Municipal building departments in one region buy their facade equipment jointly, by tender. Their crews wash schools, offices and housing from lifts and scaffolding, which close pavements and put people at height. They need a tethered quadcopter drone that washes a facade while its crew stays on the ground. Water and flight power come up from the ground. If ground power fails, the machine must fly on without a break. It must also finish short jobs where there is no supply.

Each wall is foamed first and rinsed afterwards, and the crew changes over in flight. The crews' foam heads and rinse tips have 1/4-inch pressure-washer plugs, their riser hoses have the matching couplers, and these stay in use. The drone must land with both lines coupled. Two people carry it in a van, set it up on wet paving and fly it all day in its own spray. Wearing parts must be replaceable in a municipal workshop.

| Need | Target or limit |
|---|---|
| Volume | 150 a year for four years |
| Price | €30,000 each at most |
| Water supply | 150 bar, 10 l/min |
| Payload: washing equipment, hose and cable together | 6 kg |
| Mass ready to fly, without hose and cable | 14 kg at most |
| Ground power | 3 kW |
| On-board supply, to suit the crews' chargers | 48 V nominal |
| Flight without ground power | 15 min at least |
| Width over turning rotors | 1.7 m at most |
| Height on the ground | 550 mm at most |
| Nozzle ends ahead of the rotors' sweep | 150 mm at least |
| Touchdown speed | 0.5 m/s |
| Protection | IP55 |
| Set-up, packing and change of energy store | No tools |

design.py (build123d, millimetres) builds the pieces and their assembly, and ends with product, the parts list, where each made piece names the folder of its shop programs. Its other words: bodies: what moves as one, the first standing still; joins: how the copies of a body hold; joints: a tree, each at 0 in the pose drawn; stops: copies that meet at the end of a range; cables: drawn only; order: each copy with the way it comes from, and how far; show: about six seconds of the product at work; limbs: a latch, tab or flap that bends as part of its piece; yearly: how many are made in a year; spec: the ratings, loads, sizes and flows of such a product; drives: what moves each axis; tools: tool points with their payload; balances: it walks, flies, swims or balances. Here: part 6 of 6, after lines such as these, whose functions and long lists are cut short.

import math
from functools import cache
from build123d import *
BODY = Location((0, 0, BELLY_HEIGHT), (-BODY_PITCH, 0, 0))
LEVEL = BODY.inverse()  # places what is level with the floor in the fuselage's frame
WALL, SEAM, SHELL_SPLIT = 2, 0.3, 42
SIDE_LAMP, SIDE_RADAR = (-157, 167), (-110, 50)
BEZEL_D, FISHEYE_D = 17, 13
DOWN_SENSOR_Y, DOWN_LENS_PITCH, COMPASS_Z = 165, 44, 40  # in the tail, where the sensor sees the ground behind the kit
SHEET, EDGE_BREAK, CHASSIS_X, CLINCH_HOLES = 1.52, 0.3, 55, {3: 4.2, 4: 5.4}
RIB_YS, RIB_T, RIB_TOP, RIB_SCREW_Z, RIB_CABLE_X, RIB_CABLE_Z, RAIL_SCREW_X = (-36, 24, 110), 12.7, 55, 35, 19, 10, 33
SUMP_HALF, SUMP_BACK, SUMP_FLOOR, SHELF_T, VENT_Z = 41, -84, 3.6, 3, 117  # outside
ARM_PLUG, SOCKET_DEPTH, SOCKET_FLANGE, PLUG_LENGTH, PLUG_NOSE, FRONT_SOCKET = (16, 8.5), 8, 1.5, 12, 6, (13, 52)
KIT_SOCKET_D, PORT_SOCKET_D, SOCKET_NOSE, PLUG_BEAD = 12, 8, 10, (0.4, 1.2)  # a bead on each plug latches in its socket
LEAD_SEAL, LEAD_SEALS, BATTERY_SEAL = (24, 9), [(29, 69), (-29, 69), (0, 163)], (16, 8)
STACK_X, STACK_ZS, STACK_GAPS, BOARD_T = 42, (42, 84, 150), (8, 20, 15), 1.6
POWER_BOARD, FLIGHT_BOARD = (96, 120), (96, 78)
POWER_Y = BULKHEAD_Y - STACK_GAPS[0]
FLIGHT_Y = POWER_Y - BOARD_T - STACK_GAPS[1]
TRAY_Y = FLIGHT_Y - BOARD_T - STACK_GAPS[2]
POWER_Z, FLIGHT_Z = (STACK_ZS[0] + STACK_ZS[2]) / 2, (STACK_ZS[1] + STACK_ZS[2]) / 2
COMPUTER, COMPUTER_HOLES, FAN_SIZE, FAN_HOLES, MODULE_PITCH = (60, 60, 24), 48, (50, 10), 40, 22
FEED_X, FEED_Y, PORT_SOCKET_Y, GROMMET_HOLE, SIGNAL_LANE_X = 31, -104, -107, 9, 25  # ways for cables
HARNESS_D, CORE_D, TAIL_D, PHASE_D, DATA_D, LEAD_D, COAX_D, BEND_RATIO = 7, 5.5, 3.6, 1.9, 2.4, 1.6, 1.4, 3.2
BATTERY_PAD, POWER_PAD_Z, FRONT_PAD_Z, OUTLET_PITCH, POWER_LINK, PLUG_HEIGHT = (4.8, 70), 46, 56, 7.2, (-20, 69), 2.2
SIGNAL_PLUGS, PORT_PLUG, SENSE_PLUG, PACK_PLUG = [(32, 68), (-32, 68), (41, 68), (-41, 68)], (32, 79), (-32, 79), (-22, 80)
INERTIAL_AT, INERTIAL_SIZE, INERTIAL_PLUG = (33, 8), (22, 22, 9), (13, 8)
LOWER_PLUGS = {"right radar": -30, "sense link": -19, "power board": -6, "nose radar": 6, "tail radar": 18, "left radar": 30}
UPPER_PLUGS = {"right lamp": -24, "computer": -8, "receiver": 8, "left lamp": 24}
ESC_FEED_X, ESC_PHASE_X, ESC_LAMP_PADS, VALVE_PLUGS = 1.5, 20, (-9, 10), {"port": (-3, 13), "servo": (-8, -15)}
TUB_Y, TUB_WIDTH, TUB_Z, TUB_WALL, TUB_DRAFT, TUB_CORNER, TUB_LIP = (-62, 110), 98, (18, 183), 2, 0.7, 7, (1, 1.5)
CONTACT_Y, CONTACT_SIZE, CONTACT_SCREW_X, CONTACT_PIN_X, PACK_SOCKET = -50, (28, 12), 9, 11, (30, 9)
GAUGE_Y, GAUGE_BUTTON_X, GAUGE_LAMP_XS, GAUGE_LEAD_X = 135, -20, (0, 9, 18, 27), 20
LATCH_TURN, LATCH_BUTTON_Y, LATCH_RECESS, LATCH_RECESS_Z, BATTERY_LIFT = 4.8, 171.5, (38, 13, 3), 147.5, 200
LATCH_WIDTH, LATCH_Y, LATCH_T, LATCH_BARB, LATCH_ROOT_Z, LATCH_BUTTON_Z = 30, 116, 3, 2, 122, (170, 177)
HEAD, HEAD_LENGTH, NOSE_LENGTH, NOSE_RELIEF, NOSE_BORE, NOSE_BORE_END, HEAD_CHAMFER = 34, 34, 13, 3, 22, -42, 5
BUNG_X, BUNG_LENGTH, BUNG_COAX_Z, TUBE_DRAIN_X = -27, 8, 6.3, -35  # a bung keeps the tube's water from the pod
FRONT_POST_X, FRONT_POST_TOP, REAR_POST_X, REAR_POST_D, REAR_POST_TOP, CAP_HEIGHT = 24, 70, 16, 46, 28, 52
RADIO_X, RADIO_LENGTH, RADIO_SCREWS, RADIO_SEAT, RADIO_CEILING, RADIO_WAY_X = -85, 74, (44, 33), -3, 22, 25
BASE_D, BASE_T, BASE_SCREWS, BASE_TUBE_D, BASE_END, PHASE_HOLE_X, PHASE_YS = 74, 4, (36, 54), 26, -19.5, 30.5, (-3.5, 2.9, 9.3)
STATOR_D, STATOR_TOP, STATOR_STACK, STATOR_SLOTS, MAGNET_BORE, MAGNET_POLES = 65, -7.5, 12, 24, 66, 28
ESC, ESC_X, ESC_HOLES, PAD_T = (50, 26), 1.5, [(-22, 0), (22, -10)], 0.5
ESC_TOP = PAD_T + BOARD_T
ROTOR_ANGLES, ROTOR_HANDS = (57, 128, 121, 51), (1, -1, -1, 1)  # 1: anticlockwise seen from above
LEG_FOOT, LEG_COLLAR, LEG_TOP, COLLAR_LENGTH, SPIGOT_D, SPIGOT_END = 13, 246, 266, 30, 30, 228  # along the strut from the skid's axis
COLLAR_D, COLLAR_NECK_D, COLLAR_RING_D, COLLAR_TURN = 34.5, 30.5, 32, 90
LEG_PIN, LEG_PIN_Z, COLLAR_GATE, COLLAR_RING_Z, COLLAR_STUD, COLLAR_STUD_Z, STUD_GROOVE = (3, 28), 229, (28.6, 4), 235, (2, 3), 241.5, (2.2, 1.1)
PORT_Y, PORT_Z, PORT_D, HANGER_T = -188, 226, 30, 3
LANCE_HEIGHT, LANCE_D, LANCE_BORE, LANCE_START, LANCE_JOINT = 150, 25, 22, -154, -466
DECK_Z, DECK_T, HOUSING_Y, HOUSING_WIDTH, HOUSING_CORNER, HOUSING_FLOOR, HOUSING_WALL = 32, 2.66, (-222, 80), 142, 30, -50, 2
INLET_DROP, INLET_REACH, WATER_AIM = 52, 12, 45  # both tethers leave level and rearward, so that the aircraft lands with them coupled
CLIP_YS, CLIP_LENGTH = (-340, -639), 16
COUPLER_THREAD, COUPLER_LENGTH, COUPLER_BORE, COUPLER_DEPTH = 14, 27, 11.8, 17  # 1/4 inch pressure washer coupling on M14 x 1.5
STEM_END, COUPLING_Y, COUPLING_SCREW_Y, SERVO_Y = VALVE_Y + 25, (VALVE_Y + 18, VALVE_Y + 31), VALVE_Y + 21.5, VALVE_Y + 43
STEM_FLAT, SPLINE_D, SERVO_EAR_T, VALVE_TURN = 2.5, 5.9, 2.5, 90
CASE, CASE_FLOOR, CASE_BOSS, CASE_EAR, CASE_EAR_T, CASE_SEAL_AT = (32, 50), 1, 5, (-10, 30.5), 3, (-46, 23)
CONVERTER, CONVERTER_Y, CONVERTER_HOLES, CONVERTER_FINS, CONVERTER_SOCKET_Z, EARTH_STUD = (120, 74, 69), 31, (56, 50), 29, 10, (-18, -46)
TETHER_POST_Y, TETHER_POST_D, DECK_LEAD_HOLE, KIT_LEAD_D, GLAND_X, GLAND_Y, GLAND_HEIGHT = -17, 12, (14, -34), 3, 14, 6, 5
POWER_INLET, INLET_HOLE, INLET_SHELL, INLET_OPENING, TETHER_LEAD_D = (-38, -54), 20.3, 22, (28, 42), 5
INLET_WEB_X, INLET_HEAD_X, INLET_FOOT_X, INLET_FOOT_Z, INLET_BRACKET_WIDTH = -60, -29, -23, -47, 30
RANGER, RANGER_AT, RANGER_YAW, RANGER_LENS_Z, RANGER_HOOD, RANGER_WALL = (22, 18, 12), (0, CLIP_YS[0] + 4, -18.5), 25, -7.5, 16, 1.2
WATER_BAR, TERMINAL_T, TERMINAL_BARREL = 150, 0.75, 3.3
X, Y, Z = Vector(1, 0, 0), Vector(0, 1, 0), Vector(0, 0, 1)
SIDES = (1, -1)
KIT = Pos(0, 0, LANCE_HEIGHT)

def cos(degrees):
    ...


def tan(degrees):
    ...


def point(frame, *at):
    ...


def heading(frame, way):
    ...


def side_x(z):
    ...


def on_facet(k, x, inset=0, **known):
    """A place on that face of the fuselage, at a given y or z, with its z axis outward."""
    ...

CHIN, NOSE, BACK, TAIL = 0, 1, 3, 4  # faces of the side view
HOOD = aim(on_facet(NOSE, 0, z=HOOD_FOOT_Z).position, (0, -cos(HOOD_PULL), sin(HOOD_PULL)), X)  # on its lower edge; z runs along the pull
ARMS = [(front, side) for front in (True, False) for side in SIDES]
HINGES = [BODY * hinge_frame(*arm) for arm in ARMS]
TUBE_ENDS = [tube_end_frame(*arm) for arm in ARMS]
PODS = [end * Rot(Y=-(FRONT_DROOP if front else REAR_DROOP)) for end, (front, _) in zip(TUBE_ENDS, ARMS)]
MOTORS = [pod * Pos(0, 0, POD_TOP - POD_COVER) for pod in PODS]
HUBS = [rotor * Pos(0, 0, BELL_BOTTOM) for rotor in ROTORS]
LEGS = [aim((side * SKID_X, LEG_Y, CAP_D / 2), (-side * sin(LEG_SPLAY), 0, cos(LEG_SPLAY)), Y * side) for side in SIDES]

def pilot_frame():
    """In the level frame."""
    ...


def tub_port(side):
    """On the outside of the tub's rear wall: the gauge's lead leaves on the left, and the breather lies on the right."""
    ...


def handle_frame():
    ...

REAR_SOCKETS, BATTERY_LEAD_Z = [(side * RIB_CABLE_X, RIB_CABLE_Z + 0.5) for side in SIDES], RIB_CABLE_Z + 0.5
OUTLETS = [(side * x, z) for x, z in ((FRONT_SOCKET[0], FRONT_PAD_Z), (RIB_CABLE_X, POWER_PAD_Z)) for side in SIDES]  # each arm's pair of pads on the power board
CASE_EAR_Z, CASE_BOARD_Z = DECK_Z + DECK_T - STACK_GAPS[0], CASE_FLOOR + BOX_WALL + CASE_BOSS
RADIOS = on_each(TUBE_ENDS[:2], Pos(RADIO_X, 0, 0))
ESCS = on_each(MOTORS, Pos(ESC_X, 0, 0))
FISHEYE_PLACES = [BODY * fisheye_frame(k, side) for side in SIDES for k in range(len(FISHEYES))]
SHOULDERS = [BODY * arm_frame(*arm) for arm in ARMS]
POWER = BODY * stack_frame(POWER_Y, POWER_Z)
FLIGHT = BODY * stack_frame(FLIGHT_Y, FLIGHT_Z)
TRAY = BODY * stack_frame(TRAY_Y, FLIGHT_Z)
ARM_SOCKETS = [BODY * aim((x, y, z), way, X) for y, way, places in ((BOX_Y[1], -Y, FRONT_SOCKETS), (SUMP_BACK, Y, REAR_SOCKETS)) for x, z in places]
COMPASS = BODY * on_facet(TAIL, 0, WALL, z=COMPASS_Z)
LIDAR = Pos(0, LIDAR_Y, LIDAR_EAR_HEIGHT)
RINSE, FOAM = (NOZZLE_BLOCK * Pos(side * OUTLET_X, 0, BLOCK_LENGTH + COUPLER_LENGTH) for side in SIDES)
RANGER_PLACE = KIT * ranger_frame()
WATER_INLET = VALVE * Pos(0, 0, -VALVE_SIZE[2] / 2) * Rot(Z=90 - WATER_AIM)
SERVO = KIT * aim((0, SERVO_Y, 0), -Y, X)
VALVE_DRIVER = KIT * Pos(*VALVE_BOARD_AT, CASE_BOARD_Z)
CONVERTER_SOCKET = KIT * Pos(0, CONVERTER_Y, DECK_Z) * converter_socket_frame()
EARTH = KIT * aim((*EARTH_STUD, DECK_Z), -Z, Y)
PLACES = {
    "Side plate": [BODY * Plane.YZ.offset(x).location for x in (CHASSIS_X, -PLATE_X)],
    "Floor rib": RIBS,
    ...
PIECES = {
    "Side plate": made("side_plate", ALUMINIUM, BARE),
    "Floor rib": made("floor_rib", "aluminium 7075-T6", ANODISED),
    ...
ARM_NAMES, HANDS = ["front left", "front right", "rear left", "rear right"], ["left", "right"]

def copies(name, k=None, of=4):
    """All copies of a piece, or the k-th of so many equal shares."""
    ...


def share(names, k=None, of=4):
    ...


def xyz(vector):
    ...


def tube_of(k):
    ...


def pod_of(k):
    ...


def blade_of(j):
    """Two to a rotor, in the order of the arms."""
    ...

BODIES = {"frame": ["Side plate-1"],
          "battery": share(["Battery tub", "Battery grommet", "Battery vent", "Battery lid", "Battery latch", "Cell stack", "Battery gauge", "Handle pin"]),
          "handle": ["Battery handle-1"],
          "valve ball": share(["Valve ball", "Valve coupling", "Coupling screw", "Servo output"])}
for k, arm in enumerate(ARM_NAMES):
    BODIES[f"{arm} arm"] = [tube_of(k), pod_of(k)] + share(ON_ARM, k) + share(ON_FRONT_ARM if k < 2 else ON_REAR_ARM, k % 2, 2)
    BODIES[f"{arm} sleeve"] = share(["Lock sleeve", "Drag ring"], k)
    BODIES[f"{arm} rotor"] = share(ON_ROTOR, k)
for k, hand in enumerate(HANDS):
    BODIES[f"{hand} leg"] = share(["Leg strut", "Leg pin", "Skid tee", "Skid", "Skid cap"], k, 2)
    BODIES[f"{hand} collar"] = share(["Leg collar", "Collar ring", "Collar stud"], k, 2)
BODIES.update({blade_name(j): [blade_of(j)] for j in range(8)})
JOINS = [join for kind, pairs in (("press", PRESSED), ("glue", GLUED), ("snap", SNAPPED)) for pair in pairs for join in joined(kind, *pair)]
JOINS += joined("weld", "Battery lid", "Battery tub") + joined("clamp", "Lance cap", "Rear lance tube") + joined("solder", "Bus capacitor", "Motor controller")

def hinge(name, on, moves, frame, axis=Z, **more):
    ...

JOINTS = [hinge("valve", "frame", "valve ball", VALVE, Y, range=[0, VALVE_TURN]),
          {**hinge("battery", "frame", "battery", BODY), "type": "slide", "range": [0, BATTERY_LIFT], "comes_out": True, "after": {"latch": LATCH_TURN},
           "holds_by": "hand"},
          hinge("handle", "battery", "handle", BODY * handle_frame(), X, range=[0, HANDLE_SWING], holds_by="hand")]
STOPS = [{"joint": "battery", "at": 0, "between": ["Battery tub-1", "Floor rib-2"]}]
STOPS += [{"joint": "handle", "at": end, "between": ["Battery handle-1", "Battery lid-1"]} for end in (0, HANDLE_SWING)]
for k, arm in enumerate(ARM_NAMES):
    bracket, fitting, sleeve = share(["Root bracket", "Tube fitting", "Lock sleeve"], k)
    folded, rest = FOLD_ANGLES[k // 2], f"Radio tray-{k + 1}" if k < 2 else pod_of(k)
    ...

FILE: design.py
for k, hand in enumerate(HANDS):
    socket, (strut_copy, pin, collar, ring) = f"{hand.capitalize()} leg socket-1", share(["Leg strut", "Leg pin", "Leg collar", "Collar ring"], k, 2)
    JOINTS += [hinge(f"{hand} leg lock", "frame", f"{hand} collar", LEGS[k] * Pos(0, 0, COLLAR_RING_Z), Z * SIDES[k], range=[0, COLLAR_TURN], holds_by=[ring, socket]),
               {**hinge(f"{hand} leg", "frame", f"{hand} leg", LEGS[k] * Pos(0, 0, LEG_COLLAR), -Z), "type": "slide", "range": [0, LEG_TOP - LEG_COLLAR + COLLAR_LENGTH + 5],
                "comes_out": True, "lifted": True, "after": {f"{hand} leg lock": COLLAR_TURN}, "holds_by": [pin, collar]}]
    STOPS += [{"joint": f"{hand} leg lock", "at": turn, "between": [f"Collar stud-{2 * k + 1}", socket]} for turn in (0, COLLAR_TURN)]
    STOPS += [{"joint": f"{hand} leg", "at": 0, "between": [strut_copy, socket]}]


# ==== Order of assembly
def bring(names, frame=Location(), way=Z, travel=40):
    return [{"put": [names] if isinstance(names, str) else names, "from": xyz(heading(frame, way)), "travel": travel}]


def fit(name, k=None, of=4, way=Z, travel=30):
    """Each copy along an axis of its own; those that come the same way share a step."""
    steps = {}
    for copy in copies(name, k, of):
        steps.setdefault(tuple(xyz(heading(PLACES[name][int(copy.split("-")[-1]) - 1], way))), []).append(copy)
    return [{"put": names, "from": list(source), "travel": travel} for source, names in steps.items()]


def group(name, first, *steps):
    return [{"group": name, "steps": [{"put": [first]}] + sum(steps, [])}]


def seals(kind, *numbers):
    return [step for n in numbers for step in bring([f"{kind} seal ring-{n}", f"{kind} seal lip-{n}"], PLACES[f"{kind} seal ring"][n - 1], Z, 12)]

def arm_steps(k):
    """Each bearing is pressed by its inner ring: a tube backs the lower one from above while the shaft goes in, and the upper one follows."""
    arm, motor, hinge_place, tube_end, pair = ARM_NAMES[k], MOTORS[k], HINGES[k], TUBE_ENDS[k], (k % 2, 2)
    upper, lower = ([f"Bearing {ring} ring-{2 * k + n}" for ring in ("outer", "inner")] for n in (1, 2))
    inserts = [step for n, side in zip((1, 2), SIDES) for step in bring([f"Hinge {part}-{2 * k + n}" for part in ("bush", "pin")], hinge_place, Z * side, 20)]
    aerial = (group(f"{arm} aerial", f"Antenna post-{k + 1}", fit("Radio antenna", *pair, way=-Z, travel=60)) + bring(f"@{arm} aerial", motor) if k < 2
              else fit("Satellite antenna", *pair) + fit("Antenna cap", *pair, travel=55))
    radio = (group(f"{arm} amplifier", f"Radio cover-{k + 1}", fit("Radio amplifier", *pair, way=-Z)) + bring(f"@{arm} amplifier", tube_end)
             + fit("Radio tray", *pair, way=-Z) + fit("Radio screw", *pair)) if k < 2 else []
    return (group(f"{arm} bell", f"Motor bell-{k + 1}", fit("Motor shaft", k, travel=35), fit("Magnet ring", k))
            + group(f"{arm} motor", f"Motor base-{k + 1}", fit("Phase bush", k), bring(lower, motor, -Z), fit("Stator", k, way=-Z), bring(f"@{arm} bell", motor, -Z),
                    fit("Preload washer", k), bring(upper, motor), fit("Circlip", k), fit("Thermal pad", k), fit("Motor controller", k), fit("Controller screw", k),
                    fit("Bus capacitor", k))
            + group(f"{arm} pod", pod_of(k), aerial, fit("Pod lamp", k), fit("Pod gasket", k, way=-Z), bring(f"@{arm} motor", motor, -Z),
                    fit("Screw limiter", k, travel=4), fit("Motor screw", k))
            + group(f"{arm} sleeve", f"Lock sleeve-{k + 1}", fit("Drag ring", k, way=-Z))
            + group(f"{arm} boom", f"Tube fitting-{k + 1}", fit("Fitting bush", k, travel=40), bring(tube_of(k), tube_end, X), fit("Clocking pin", k),
                    bring(f"@{arm} sleeve", hinge_place, X, 390), fit("Sleeve stop", k, way=X, travel=360), fit("Tube bung", k, way=X),
                    bring(f"@{arm} pod", tube_end, X, 50), fit("Pod screw", k), radio)
            + group(f"{arm} arm", f"Root bracket-{k + 1}", bring(f"@{arm} boom", hinge_place, X), inserts,
                    bring(f"{arm.capitalize()} shoulder-1", hinge_place, -X, 95), fit("Shoulder screw", k))
            + bring(f"@{arm} arm", hinge_place, X, 90) + fit("Shank screw", k, travel=12)
            + [{"put": [f"Arm plug-{k + 1}"], "path": [xyz(heading(ARM_SOCKETS[k], Z * (PLUG_NOSE + 0.5))), xyz(heading(BODY, Z * -70))]}])


def propeller_steps(k):
    return (fit("Propeller hub", k, way=-Z) + fit("Blade washer", k, way=-Z) + bring([blade_of(2 * k), blade_of(2 * k + 1)], HUBS[k], -Z)
            + fit("Blade spring", k, way=-Z) + fit("Hub plate", k, way=-Z) + fit("Pivot screw", k) + fit("Hub screw", k))


def side_steps(k):
    hand, out = ("Left", "Right")[k], X * SIDES[k]
    return (group(f"{hand} side", f"{hand} shell-1", bring(f"Radar-{k + 3}", way=-out), fit("Side lamp", k, 2, -Z))
            + bring(f"@{hand} side", way=out, travel=60) + fit("Shell screw", k, 2))


def leg_steps(k):
    hand = ("Left", "Right")[k]
    caps = [step for n in (0, 1) for step in fit("Skid cap", 2 * k + n)]
    return (bring(f"{hand} leg socket-1", way=X * SIDES[k]) + fit("Leg limiter", k, 2, travel=15) + fit("Leg screw", k, 2)
            + group(f"{hand} foot", f"Skid tee-{k + 1}", fit("Skid", k, 2, travel=210), caps) + group(f"{hand} collar", f"Leg collar-{k + 1}", fit("Collar ring", k, 2))
            + group(f"{hand} leg", f"Leg strut-{k + 1}", fit("Leg pin", k, 2), bring(f"@{hand} collar", LEGS[k], -Z, 240), bring(f"@{hand} foot", LEGS[k], -Z, 50))
            + bring(f"@{hand} leg", LEGS[k], -Z, 60) + fit("Collar stud", k, 2, travel=8)
            + group(f"{hand} rail", f"{hand} rail-1", fit("Rail nut", k, 2, travel=8)) + bring(f"@{hand} rail", BODY, -Z) + fit("Rail screw", k, 2))


# All sockets sit in the box. Their tails and the battery's leads are soldered to the power board on the bench, from the box's open back,
# before board and box go onto the bulkhead together.
CHASSIS_STEPS = (
    [{"put": ["Side plate-1"]}] + fit("Plate nut", 0, 2) + fit("Battery guide", 0, 2, -X) + fit("Guide screw", 0, 2)
    + group("front beam", "Front beam-1", fit("Beam dowel", 0, 2)) + group("rear beam", "Rear beam-1", fit("Beam dowel", 1, 2))
    + bring(copies("Floor rib") + ["@front beam", "@rear beam"], way=-X) + fit("Harness bush", travel=15)
    + group("computer", "Computer tray-1", fit("Lead seal"), bring("Vision computer-1", TRAY), fit("Computer screw"), bring("Fan-1", TRAY),
            fit("Fan screw"), bring(["Radio-1", "Satellite receiver-1"], TRAY, -Z))
    + group("box", "Avionics box-1", bring("Box gasket-1", BODY, Y), bring("Tray gasket-1", BODY, -Y), bring("Box vent-1", way=X), bring("Battery lead seal-1", BODY, Y),
            fit("Arm socket"), fit("Kit socket"), fit("Port socket"))
    + group("flight board", "Flight controller-1", bring("Inertial module-1", FLIGHT))
    + group("avionics", "Bulkhead-1", fit("Bulkhead nut"), fit("Bulkhead standoff", way=-Z), bring(["Power board-1", "@box"], POWER),
            bring("Battery contacts-1", BODY),
            fit("Long standoff"), bring("@flight board", FLIGHT), fit("Stack washer"), fit("Short standoff"), bring("@computer", TRAY), fit("Tray screw"))
    + bring("@avionics", way=-X, travel=120) + fit("Beam screw", 0, 2) + fit("Chassis screw", 0, 2)
    + group("right plate", "Side plate-2", fit("Plate nut", 1, 2), fit("Battery guide", 1, 2, -X), fit("Guide screw", 1, 2))
    + bring("@right plate", way=-X) + fit("Beam screw", 1, 2) + fit("Chassis screw", 1, 2) + side_steps(0) + side_steps(1))
# The arms are plugged in while belly and nose are open; each cover's sensors are plugged in as it goes on.
CLOSING_STEPS = (
    bring("Belly plate-1", BODY, -Z) + fit("Belly screw") + fit("Contact screw")
    + group("lidar", "Lidar-1", bring("Lidar dome-1"))
    + group("hood", "Hood-1", fit("Camera bezel"), fit("Fisheye camera"), bring("Pilot camera-1", pilot_frame()), fit("Intake mesh", way=-Z, travel=8),
            fit("Radar", 0, way=-Z), bring("@lidar", way=-Z), fit("Lidar screw"))
    + bring("Chin-1", BODY, -Y, 70) + bring("@hood", BODY * HOOD, Z, 130) + fit("Hood screw")
    + group("tail", "Tail panel-1", fit("Radar", 1, way=-Z), bring("Downward sensor-1", BODY, Z, 12), bring("Compass-1", COMPASS, -Z))
    + bring("@tail", BODY, Y, 50) + fit("Tail screw") + fit("Tail foot screw")
    + bring("Truss-1", BODY, -Y) + fit("Truss screw") + bring("Damper hanger-1", BODY, -Z) + fit("Hanger screw")
    + group("spider", "Spider-1", bring("Payload port-1", way=-Z), fit("Damper")) + bring("@spider", way=-Z) + fit("Port plug"))
# The hoses are bent as they are screwed in and pushed into their clips
KIT_STEPS = (
    group("valve", "Valve body-1", bring("Valve ball-1", way=Y), seals("Port", 1), bring("Water inlet-1", way=-Z), bring("Valve coupling-1", way=Y), bring("Coupling screw-1", way=-Z))
    + group("servo", "Servo case-1", bring("Servo output-1", SERVO))
    + group("servo mount", "Servo bracket-1", bring("@servo", SERVO), fit("Servo screw"))
    + group("block", "Nozzle block-1", seals("Coupler", 1, 2), fit("Quick coupler"))
    + group("ranger", "Ranger hood-1", bring("Wall ranger-1", RANGER_PLACE, Y))
    + group("front lance", "Front lance tube-1", bring("Lance catch-1", way=Y, travel=60), bring("Hose clip-2", way=-Y, travel=160), bring("@block", way=-Y, travel=50))
    + group("lance", "Rear lance tube-1", bring("Hose clip-1", way=-Y, travel=140), bring("Lance sleeve-1", way=-Y, travel=70), fit("Sleeve screw"),
            bring("@front lance", way=-Y, travel=80))
    + group("inlet", "Inlet bracket-1", fit("Inlet bracket nut", travel=8), bring("Power inlet-1", way=-Z), bring("Inlet nut-1", travel=22))
    + group("valve case", "Valve board case-1", bring("Valve board-1"), fit("Valve board screw"), bring("Case lead seal-1", way=-X), bring("Case gasket-1"))
    + group("kit", "Deck-1", fit("Deck standoff", way=-Z), bring("Deck grommet-1"), bring("Earth stud-1"), bring("Earth terminal-1", way=-Z), bring("Earth nut-1", way=-Z),
            bring(copies("Lance saddle") + ["@valve", "Converter-1", "Tether post-1"], way=-Z), fit("Deck screw"),
            [{"put": ["@servo mount"], "path": [[0, 7, 0], [0, 0, -90]]}], fit("Bracket screw"), bring("Post screw-1"),
            bring("Converter plug-1", CONVERTER_SOCKET, Z, SOCKET_NOSE), bring("@inlet", way=-X, travel=45), fit("Inlet bracket screw"),
            bring("@valve case", way=-Z), fit("Case screw"), bring("@lance", way=-Z),
            seals("Port", 2, 3, 4, 5), [{"put": copies("Lance hose"), "in_place": "threaded"}], bring(copies("Lance cap"), way=-Z), fit("Cap screw"),
            bring("@ranger", way=-Z))
    + bring("@kit", way=-Z) + fit("Housing post", travel=15)
    + [{"put": [plug], "path": [xyz(heading(BODY, Z * -9)), xyz(X * side * 60)]} for plug, side in zip(copies("Kit plug"), SIDES)]
    + bring("Belly housing-1", way=-Z, travel=110) + fit("Housing screw") + bring("Eye bolt-1", way=-Z))
LAST_STEPS = (
    group("lid", "Battery lid-1", bring("Battery gauge-1", BODY * on_facet(BACK, 0, y=GAUGE_Y), -Z), bring("Battery handle-1", BODY * handle_frame()), fit("Handle pin"))
    + group("battery", "Battery tub-1", bring("Cell stack-1", BODY, Z, 170), bring(["Battery grommet-1", "Battery vent-1"], BODY * tub_port(1), Z, 10),
            bring("Battery latch-1", BODY, Y), bring("@lid", BODY, Z, 60))
    + bring("@battery", BODY, Z, BATTERY_LIFT)
    + group("rinse tip", "Rinse tip-1", bring("Tip collar-1", RINSE)) + group("foam head", "Foam head stem-1", bring("Foam head-1", FOAM))
    + bring(["@rinse tip", "@foam head"], RINSE))
ORDER = (CHASSIS_STEPS + [step for k in range(4) for step in arm_steps(k)] + CLOSING_STEPS + leg_steps(0) + leg_steps(1) + KIT_STEPS
         + [step for k in range(4) for step in propeller_steps(k)] + LAST_STEPS)


# 800 V DC, 4 A: tether -> power inlet -> potted lead and sealed plug -> converter. The ground station's stop cuts this rail and the pump;
#   the battery then lands the aircraft.
#   The tether's third core goes to the converter's case by the same lead, and by a lead of its own to a stud on the deck, whose seats are left bare of anodising.
# 48 V bus (53 V on the tether), 50 A in hover: converter (57 A, behind its diode, by the two kit plugs) and fused battery (120 A, behind an ideal diode
#   on the power board, so that the tether never charges it) -> power board -> four arm sockets (35 A, 60 A peak) and harnesses, 2 x 2.5 mm2, 35 A peak each.
#   The pack's own voltage, and its charge and temperature by the middle blade, reach the flight controller by the sense link.
#   Each motor controller has 540 uF at its bridge, feeds its stator by three 1.5 mm2 phase leads (20 A, 38 A peak), reads the rotor's angle from them and
#   brakes through them; over 56 V on the bus it brakes in the windings, since neither source takes current back.
#   The harness also carries the motors' own CAN bus and an enable line, which starts the controller's 12 V, 0.6 A for its gate drivers and the pod lamp.
#   The flight controller's arm line switches that line on the power board: the pilot's stop drops it, and all four motors are cut.
#   Each arm's enable core lies behind 6.8 k, so that a chafed one leaves the other three on.
# Core 5 V, 0.6 A (0.2 A used), from a converter of its own: it stays inside the avionics box, and holds the processor and the enable line up, through
#   diodes, while the flight rail is shorted.
# Flight 12 V, 5 A (3.8 A used), from the power board: by the link lead and the flight controller to the side lamps (0.5 A fuse) and to computer,
#   fan and lidar (4 A fuse).
# Payload 12 V, 5 A (1.8 A used), from a second converter with its own fuses (2 A in, 3 A out): by the port socket to the payload port, and from there to
#   the wall ranger and the valve board, which gives the servo 7.4 V, 2.5 A and its pulse. A short here leaves the flight rail alone.
#   Payload, radars and compass share a second CAN bus. Each bus has two terminators.
# 5.6 V, 3 A, on the flight controller: each radar (the tail's with the compass) and the satellite receiver has a current-limited 5 V regulator behind it.
#   The processor's 3.3 V feeds the inertial module. The computer feeds the cameras, the downward sensor and the radio,
#   and the radio feeds its amplifiers through their coaxial leads.
SLACK_START, SLACK_WAVES = 24, (0, 0.7, -1, 1, -1, 1, -1, 0.7, 0)  # each lead snakes in its tube, and gives the 27 mm that the fold takes
POWER_FACE, PLUG_Y, PORTS_Y = POWER_Y - BOARD_T, FLIGHT_Y - BOARD_T - PLUG_HEIGHT, TRAY_Y - SHEET - 5
FLIGHT_LOW, FLIGHT_HIGH, PORTS_LOW, PORTS_HIGH = (FLIGHT_Z + way * height / 2 for height in (FLIGHT_BOARD[1], COMPUTER[1]) for way in (-1, 1))
MODULE_Y, SEAL_OUT_Y, SEAL_Z, TOP_SEAL_Z = TRAY_Y + 3.8, TRAY_Y - SHEET - 7, LEAD_SEALS[0][1], LEAD_SEALS[2][1]


def cable(d, finish, *stretches):
    """Straight runs between corners, joined by round bends. A stretch is a body, a frame, and corners in that frame."""
    corners = [(body, point(frame, *at)) for body, frame, places in stretches for at in places]
    ways = [(b - a).normalized() for (_, a), (_, b) in zip(corners, corners[1:])]
    through = [(*corners[0], ways[0])]
    for (body, at), before, after in zip(corners[1:], ways, ways[1:]):
        half, radius = before.get_angle(after) / 2, BEND_RATIO * d
        if half < 0.5:
            through.append((body, at, after))
        else:
            reach, crown = radius * tan(half), at + (after - before).normalized() * radius * (1 / cos(half) - 1)
            through += [(body, at - before * reach, before), (body, crown, (before + after).normalized()), (body, at + after * reach, after)]
    through.append((*corners[-1], ways[-1]))
    return {"d": d, "finish": finish + " rubber", "through": [[body, xyz(at), xyz(way)] for body, at, way in through]}


def inside(*corners):
    return "frame", BODY, corners


def on_kit(*corners):
    return "frame", KIT, corners


def to_lower_plug(name, seal_x, *corners):
    x = LOWER_PLUGS[name]
    return inside(*corners, (seal_x, SEAL_OUT_Y, SEAL_Z), (seal_x, TRAY_Y + 4, SEAL_Z), (x, PLUG_Y, SEAL_Z), (x, PLUG_Y, FLIGHT_LOW))


def lane(side, rise, start):
    """Corners from the tail through the ribs, round the sump and up to the tray's front."""
    z = RIB_CABLE_Z + rise
    return [(side * SIGNAL_LANE_X, start, z), (side * SIGNAL_LANE_X, RIB_YS[0] - RIB_T, z), (side * (SUMP_HALF + 3), -62, z), (side * (SUMP_HALF + 3), SEAL_OUT_Y, z + 2)]


def to_upper_plug(name, seal_x, *corners):
    x = UPPER_PLUGS[name]
    return inside(*corners, (seal_x, SEAL_OUT_Y - 3, TOP_SEAL_Z), (seal_x, TRAY_Y + 4, TOP_SEAL_Z), (x, PLUG_Y, TOP_SEAL_Z), (x, PLUG_Y, FLIGHT_HIGH - 2))


def to_computer(x, *corners):
    return inside(*corners, (x, PORTS_Y, PORTS_HIGH + 7), (x, PORTS_Y, PORTS_HIGH))


def arm_cables(k):
    (front, side), arm, root, motor = ARMS[k], f"{ARM_NAMES[k]} arm", SHOULDERS[k], MOTORS[k]
    socket, (pad_x, pad_z), (signal_x, signal_z) = ARM_SOCKETS[k], OUTLETS[k], SIGNAL_PLUGS[k]
    plug, back = ("frame", socket, [(0, 0, SOCKET_FLANGE + PLUG_LENGTH)]), point(LEVEL * socket, 0, 0, -SOCKET_DEPTH)
    seal_x, module_z = side * (20 if front else 38), FLIGHT_Z + (MODULE_PITCH if front else -MODULE_PITCH) / 2
    drop_x = side * (21 if front else 30)
    aerial = [(side * 17, MODULE_Y, module_z), (drop_x + side * 3, MODULE_Y, module_z), (drop_x, MODULE_Y + 2, 82), (seal_x, MODULE_Y + 3, SEAL_Z), (seal_x, SEAL_OUT_Y, SEAL_Z)]
    if front:
        feed, turn = [plug, ("frame", root, [(-100, 0, 0)])], [(back.Y + 8, back.Z), (POWER_FACE - 8, pad_z)]
        aerial = [inside(*aerial, (side * 8, -140, 66)), ("frame", root, [(-96, 0, 5.5)])]
    else:
        feed, turn = [plug, inside((side * RIB_CABLE_X, 138, RIB_CABLE_Z), (side * 10, 131, 70)), ("frame", root, [(-107, 0, 0)])], [(back.Y - 12, back.Z), (back.Y - 12, pad_z)]
        aerial = [inside(*aerial, *lane(side, 2, 130)[::-1], (side * 18, 128.5, 112), (side * 18, 128.5, 136)), ("frame", root, [(-92, 0, 5.5)])]
    tails = [cable(TAIL_D, colour, inside(*[(pad_x + way * OUTLET_PITCH / 2, y, z) for y, z in [(back.Y, back.Z), *turn, (POWER_FACE, pad_z)]]))
             for way, colour in zip(SIDES, ("red", "black"))]
    rise = [(pad_x, back.Y + 6, back.Z)] if front else [(pad_x, back.Y - 14, back.Z), (pad_x, back.Y - 14, 40), (side * 26, back.Y - 6, 54)]
    tails += [cable(LEAD_D, "grey", inside(tuple(back), *rise, (signal_x, POWER_FACE - 12, signal_z), (signal_x, POWER_FACE, signal_z)))]
    bung = (arm, TUBE_ENDS[k], [(BUNG_X - 12, 0, BUNG_COAX_Z), (BUNG_X + 16, 0, BUNG_COAX_Z)])
    through_fold = [[("frame", root, [(NOSE_BORE_END, 0, z)]), (arm, root, [(SLACK_START + n * pitch, wave * swing, z) for n, wave in enumerate(SLACK_WAVES)])]
                    for z, pitch, swing in ((0, 33, 17), (5.5, 29, 9.5))]
    landing = ESC_X + ESC_FEED_X
    cables = tails + [cable(HARNESS_D, "black", *feed, *through_fold[0], (arm, PODS[k], [(landing, 0, 0)]), (arm, motor, [(landing, 0, ESC_TOP)]))]
    if front:
        amplifier = RADIO_CEILING - 3.3
        cables += [cable(COAX_D, "grey", *aerial, *through_fold[1], (arm, RADIOS[k], [(-RADIO_WAY_X, 0, 5.5), (-RADIO_WAY_X, 0, amplifier), (-17, 0, amplifier)])),
                   cable(COAX_D, "grey", (arm, RADIOS[k], [(17, 0, amplifier), (RADIO_WAY_X, 0, amplifier), (RADIO_WAY_X, 0, BUNG_COAX_Z)]), bung,
                         (arm, PODS[k], [(FRONT_POST_X, 0, 3), (FRONT_POST_X, 0, FRONT_POST_TOP - 46)]))]
    else:
        cables += [cable(COAX_D, "grey", *aerial, *through_fold[1], bung, (arm, PODS[k], [(REAR_POST_X, 0, 4), (REAR_POST_X, 0, REAR_POST_TOP + 5)]))]
    lying = ESC_TOP + PHASE_D / 2
    cables += [cable(PHASE_D, colour, (arm, motor, [(ESC_X + ESC_PHASE_X, y, lying), (PHASE_HOLE_X, y, lying + 2.2), (PHASE_HOLE_X, y, STATOR_TOP + 1.3)]))
               for y, colour in zip(PHASE_YS, ("red", "yellow", "blue"))]
    x, y = ESC_LAMP_PADS
    return cables + [cable(LEAD_D, "white", (arm, ESCS[k], [(x, y, ESC_TOP), (x, y, 7.6), (2, 9.5, 7.6), (2, 9.5, 21.5)]), (arm, PLACES["Pod lamp"][k], [(3, 0, -12), (3, 0, -3.5)]))]


PLUG_END = SUMP_FLOOR - 2 * PLUG_LENGTH - 2


def side_cables(side):
    hand, colour, (front_eye, rear_eye) = "left" if side > 0 else "right", "red" if side > 0 else "black", FISHEYE_PLACES[1 - side:3 - side]
    pad, lead, feed, (radar_y, radar_z), (lamp_y, lamp_z) = side * BATTERY_PAD[0], side * 4, side * FEED_X, SIDE_RADAR, SIDE_LAMP
    lens = [(0, 0, -12.5), (0, 0, -19)]
    return [cable(CORE_D, colour, inside((lead, CONTACT_Y - CONTACT_SIZE[1] / 2, BATTERY_LEAD_Z), (lead, FEED_Y, BATTERY_LEAD_Z), (pad, FEED_Y + 6, BATTERY_PAD[1]),
                                         (pad, POWER_FACE, BATTERY_PAD[1]))),
            cable(CORE_D, colour, on_kit((side * GLAND_X, GLAND_Y, DECK_Z + GLAND_HEIGHT), (side * GLAND_X, GLAND_Y, 56)), inside((feed, FEED_Y, -46), (feed, FEED_Y, PLUG_END))),
            cable(CORE_D, colour, inside((feed, FEED_Y, SUMP_FLOOR + SOCKET_DEPTH), (feed, FEED_Y, POWER_PAD_Z), (feed, POWER_FACE, POWER_PAD_Z))),
            cable(LEAD_D, "grey", ("frame", front_eye, lens), to_computer(side * 21, (side * 42, -179, 172), (side * 35, -140, 176))),
            cable(LEAD_D, "grey", ("frame", rear_eye, lens), to_computer(side * 15, (side * 28, PORTS_Y, 184))),
            cable(LEAD_D, "grey", to_lower_plug(f"{hand} radar", side * 33, (side * (side_x(radar_z) - WALL - 5), radar_y - 11, radar_z), (side * 46, radar_y - 14, radar_z))),
            cable(LEAD_D, "white", to_upper_plug(f"{hand} lamp", side * 8, (side * (side_x(lamp_z) - WALL - 1.5), lamp_y, lamp_z), (side * 46, lamp_y, lamp_z), (side * 44, -128, TOP_SEAL_Z)))]


def on_power_board(at, rise=12):
    return (at[0], POWER_FACE - rise, at[1]), (at[0], POWER_FACE, at[1])


def to_valve_board(plug):
    return "frame", VALVE_DRIVER, [(*VALVE_PLUGS[plug], CASE_Z - CASE_BOARD_Z), (*VALVE_PLUGS[plug], BOARD_T)]


RADAR_BACK, LINK_Z, (INLET_X, INLET_Y), (CASE_Y, CASE_Z) = [(0, 0, -5), (0, 0, -13)], POWER_LINK[1], POWER_INLET, CASE_SEAL_AT
EARTH_REACH, INLET_TOP, CASE_LOOP = 20, INLET_FOOT_Z + INLET_SHELL, -30  # both leads of the valve board hang in a loop, so that its case can be let down
CABLES = [one for k in range(4) for one in arm_cables(k)] + side_cables(1) + side_cables(-1) + [
    cable(TETHER_LEAD_D, "orange", on_kit((*POWER_INLET, INLET_TOP), (*POWER_INLET, CONVERTER_SOCKET_Z)), ("frame", CONVERTER_SOCKET, [(0, 0, 2 * PLUG_LENGTH + 2)])),
    cable(DATA_D, "green and yellow", ("frame", EARTH, [(11, 0, TERMINAL_BARREL / 2), (EARTH_REACH, 0, TERMINAL_BARREL / 2)]),
          on_kit((EARTH_STUD[0], EARTH_STUD[1] + EARTH_REACH, -8), (INLET_X + 4, INLET_Y + 4, -8), (INLET_X + 4, INLET_Y + 4, INLET_TOP))),
    cable(DATA_D, "red", inside(*on_power_board(POWER_LINK, 9)[::-1], (LOWER_PLUGS["power board"] - 5, PLUG_Y, LINK_Z), (LOWER_PLUGS["power board"], PLUG_Y, FLIGHT_LOW))),
    cable(LEAD_D, "grey", inside(*on_power_board(SENSE_PLUG, 9)[::-1], (-24, -96, SEAL_Z + 3), (LOWER_PLUGS["sense link"], PLUG_Y, SEAL_Z + 2), (LOWER_PLUGS["sense link"], PLUG_Y, FLIGHT_LOW))),
    cable(LEAD_D, "yellow", inside((0, CONTACT_Y - CONTACT_SIZE[1] / 2, BATTERY_LEAD_Z), (0, -96, BATTERY_LEAD_Z), (0, -92, 40), (-12, -90, 64), *on_power_board(PACK_PLUG, 9))),
    cable(DATA_D, "black", inside((0, PORT_SOCKET_Y, SUMP_FLOOR + SOCKET_DEPTH), (0, PORT_SOCKET_Y, 64), (14, -104, 65), *on_power_board(PORT_PLUG))),
    cable(LEAD_D, "grey", ("frame", FLIGHT, [(INERTIAL_AT[0] - INERTIAL_SIZE[0] / 2, INERTIAL_AT[1], BOARD_T + 7), (*INERTIAL_PLUG, BOARD_T + 7), (*INERTIAL_PLUG, BOARD_T)])),
    cable(LEAD_D, "grey", ("frame", PLACES["Radar"][0], RADAR_BACK), to_lower_plug("nose radar", 24, (20, -184, 77), (24, -140, 76))),
    cable(LEAD_D, "grey", ("frame", PLACES["Radar"][1], RADAR_BACK), to_lower_plug("tail radar", 28, (28, 142, 30), *lane(1, -2, 134), (28, SEAL_OUT_Y, 40))),
    cable(LEAD_D, "grey", ("frame", COMPASS, RADAR_BACK), ("frame", PLACES["Radar"][1] * Pos(-8, 0, 0), RADAR_BACK[::-1])),
    cable(DATA_D, "black", to_upper_plug("computer", -3, (-3, SEAL_OUT_Y - 3, PORTS_HIGH))),
    cable(LEAD_D, "grey", inside((12, MODULE_Y, FLIGHT_Z - MODULE_PITCH / 2 + 6), (12, MODULE_Y + 1, FLIGHT_Z), (12, -108, FLIGHT_Z + 5), (12, -108, 145),
                                 (UPPER_PLUGS["receiver"], -113, FLIGHT_HIGH - 4), (UPPER_PLUGS["receiver"], -113, FLIGHT_HIGH + 11),
                                 (UPPER_PLUGS["receiver"], PLUG_Y, FLIGHT_HIGH + 11), (UPPER_PLUGS["receiver"], PLUG_Y, FLIGHT_HIGH - 2))),
    cable(LEAD_D, "grey", inside((3, MODULE_Y + 2, FLIGHT_Z + MODULE_PITCH / 2 + 6.5), (3, MODULE_Y + 3, TOP_SEAL_Z), (3, SEAL_OUT_Y, TOP_SEAL_Z), (3, SEAL_OUT_Y, PORTS_HIGH))),
    cable(DATA_D, "black", ("frame", LIDAR, [(-12, 29, -12), (-12, 39, -12)]), inside((-12, PORTS_Y, PORTS_HIGH))),
    cable(LEAD_D, "grey", ("frame", pilot_frame(), [(0, -FISHEYE_D / 2, -11), (0, -33, -11)]), to_computer(9)),
    cable(LEAD_D, "grey", inside((-SIGNAL_LANE_X + 4, DOWN_SENSOR_Y - 8, RIB_CABLE_Z - 2), *lane(-1, -2, 126), (-45, SEAL_OUT_Y, 76), (-22, PORTS_Y, 78), (-22, PORTS_Y, PORTS_LOW))),
    cable(LEAD_D, "red", inside((-12, -146, FLIGHT_Z - FAN_SIZE[0] / 2), (-12, -146, 80), (-12, PORTS_Y, 80), (-12, PORTS_Y, PORTS_LOW))),
    cable(DATA_D, "black", ("frame", Location(), [(0, PORT_Y + PORT_D / 2, PORT_Z + 11), (0, -160, PORT_Z + 11)]),
          inside((0, PORT_SOCKET_Y - 20, -34), (0, PORT_SOCKET_Y, -34), (0, PORT_SOCKET_Y, PLUG_END))),
    cable(KIT_LEAD_D, "black", on_kit((12, PORT_Y + 12, 47), (*DECK_LEAD_HOLE, 47), (*DECK_LEAD_HOLE, CASE_LOOP), (-8, -38, CASE_LOOP), (-8, -38, CASE_Z), (22, CASE_Y + 3, CASE_Z)),
          to_valve_board("port")),
    cable(DATA_D, "brown", on_kit((10.1, SERVO_Y + 22, 0), (22, SERVO_Y + 22, 0), (22, SERVO_Y + 22, CASE_LOOP), (2, CASE_Y - 2, CASE_LOOP), (2, CASE_Y - 2, CASE_Z), (40, CASE_Y - 2, CASE_Z)),
          to_valve_board("servo")),
    cable(KIT_LEAD_D, "black", on_kit((0, PORT_Y - 17, 47), (0, -232, 42), (-2, -250, 19), (-17, -296, 12), (-29, CLIP_YS[0] + 13, 3), (-22, CLIP_YS[0] + 34, -14)),
          ("frame", RANGER_PLACE, [(0, RANGER[1] / 2 + 20, RANGER_LENS_Z), (0, RANGER[1] / 2, RANGER_LENS_Z)])),
    cable(LEAD_D, "grey", ("battery", BODY * tub_port(1), [(0, 0, -10), (0, 0, GAUGE_Y - TUB_Y[1])]), ("battery", BODY * on_facet(BACK, GAUGE_LEAD_X, WALL + 4, y=GAUGE_Y), [(0, 0, 0)])),
]


def spin(turns):
    return {f"{arm} rotor": 360 * turns * hand for arm, hand in zip(ARM_NAMES, ROTOR_HANDS)}

product = {
    "name": "Dual-tether facade washing quadcopter",
    "yearly": 150,
    "pieces": PIECES,
    "bodies": BODIES,
    "joins": JOINS,
    "joints": JOINTS,
    "stops": STOPS,
    "limbs": [{"name": "latch", "of": "Battery latch-1", "box": [[-LATCH_WIDTH, LATCH_Y - 1, LATCH_ROOT_Z + 4], [LATCH_WIDTH, 180, LATCH_BUTTON_Z[1] + 1]],
               "at": xyz(point(BODY, 0, LATCH_Y + LATCH_T / 2, LATCH_ROOT_Z + 4)), "axis": [1, 0, 0], "range": [0, LATCH_TURN]}],
    "drives": [{"joint": f"{arm} rotor", "by": share(["Stator", "Magnet ring"], k), "rated": 1.6, "peak": 3.1, "speed": 27600} for k, arm in enumerate(ARM_NAMES)]
              + [{"joint": "valve", "by": ["Servo case-1", "Servo output-1"], "rated": 1.1, "peak": 3.2, "speed": 400}],
    "tools": [{"on": "Eye bolt-1", "at": [0, TETHER_POST_Y, LANCE_HEIGHT + HOUSING_FLOOR - 18], "payload_kg": 6}],  # the aircraft's rating, of which the kit takes its share
    "balances": True,
    "cables": CABLES,
    "order": ORDER,
    "show": [{"move": spin(1), "seconds": 1.5}, {"move": {**spin(5), "valve": VALVE_TURN}, "seconds": 2, "steady": True},
             {"move": {**spin(9), "valve": 0}, "seconds": 2, "steady": True}, {"move": spin(10), "seconds": 1}],
    "spec": {"grams": 12400,  # 9740 for the aircraft with its battery; the kit's 2660 is an estimate
             "size": [None, None, 480], "volts": 48, "watts": 3000, "ip": 55,
             "flows": [{"of": "water", "bar": WATER_BAR, "in": xyz(point(WATER_INLET, INLET_REACH + COUPLER_DEPTH - 4, 0, -INLET_DROP)), "out": xyz(point(outlet, 0, 0, reach)),
                        "open": {"valve": angle}, "shut": {"valve": VALVE_TURN - angle}, "bore": 1} for outlet, reach, angle in ((RINSE, 5, 0), (FOAM, 130, VALVE_TURN))],
             "loads": [{"on": "Nozzle block-1", "newtons": 27, "way": [0, 1, 0]}, {"in": "Nozzle block-1", "bar": WATER_BAR},
                       {"on": "Eye bolt-1", "newtons": 59, "way": [0, 0, -1]}, {"on": "Propeller hub-1", "newtons": 78, "way": [0, 0, 1]}]},
}
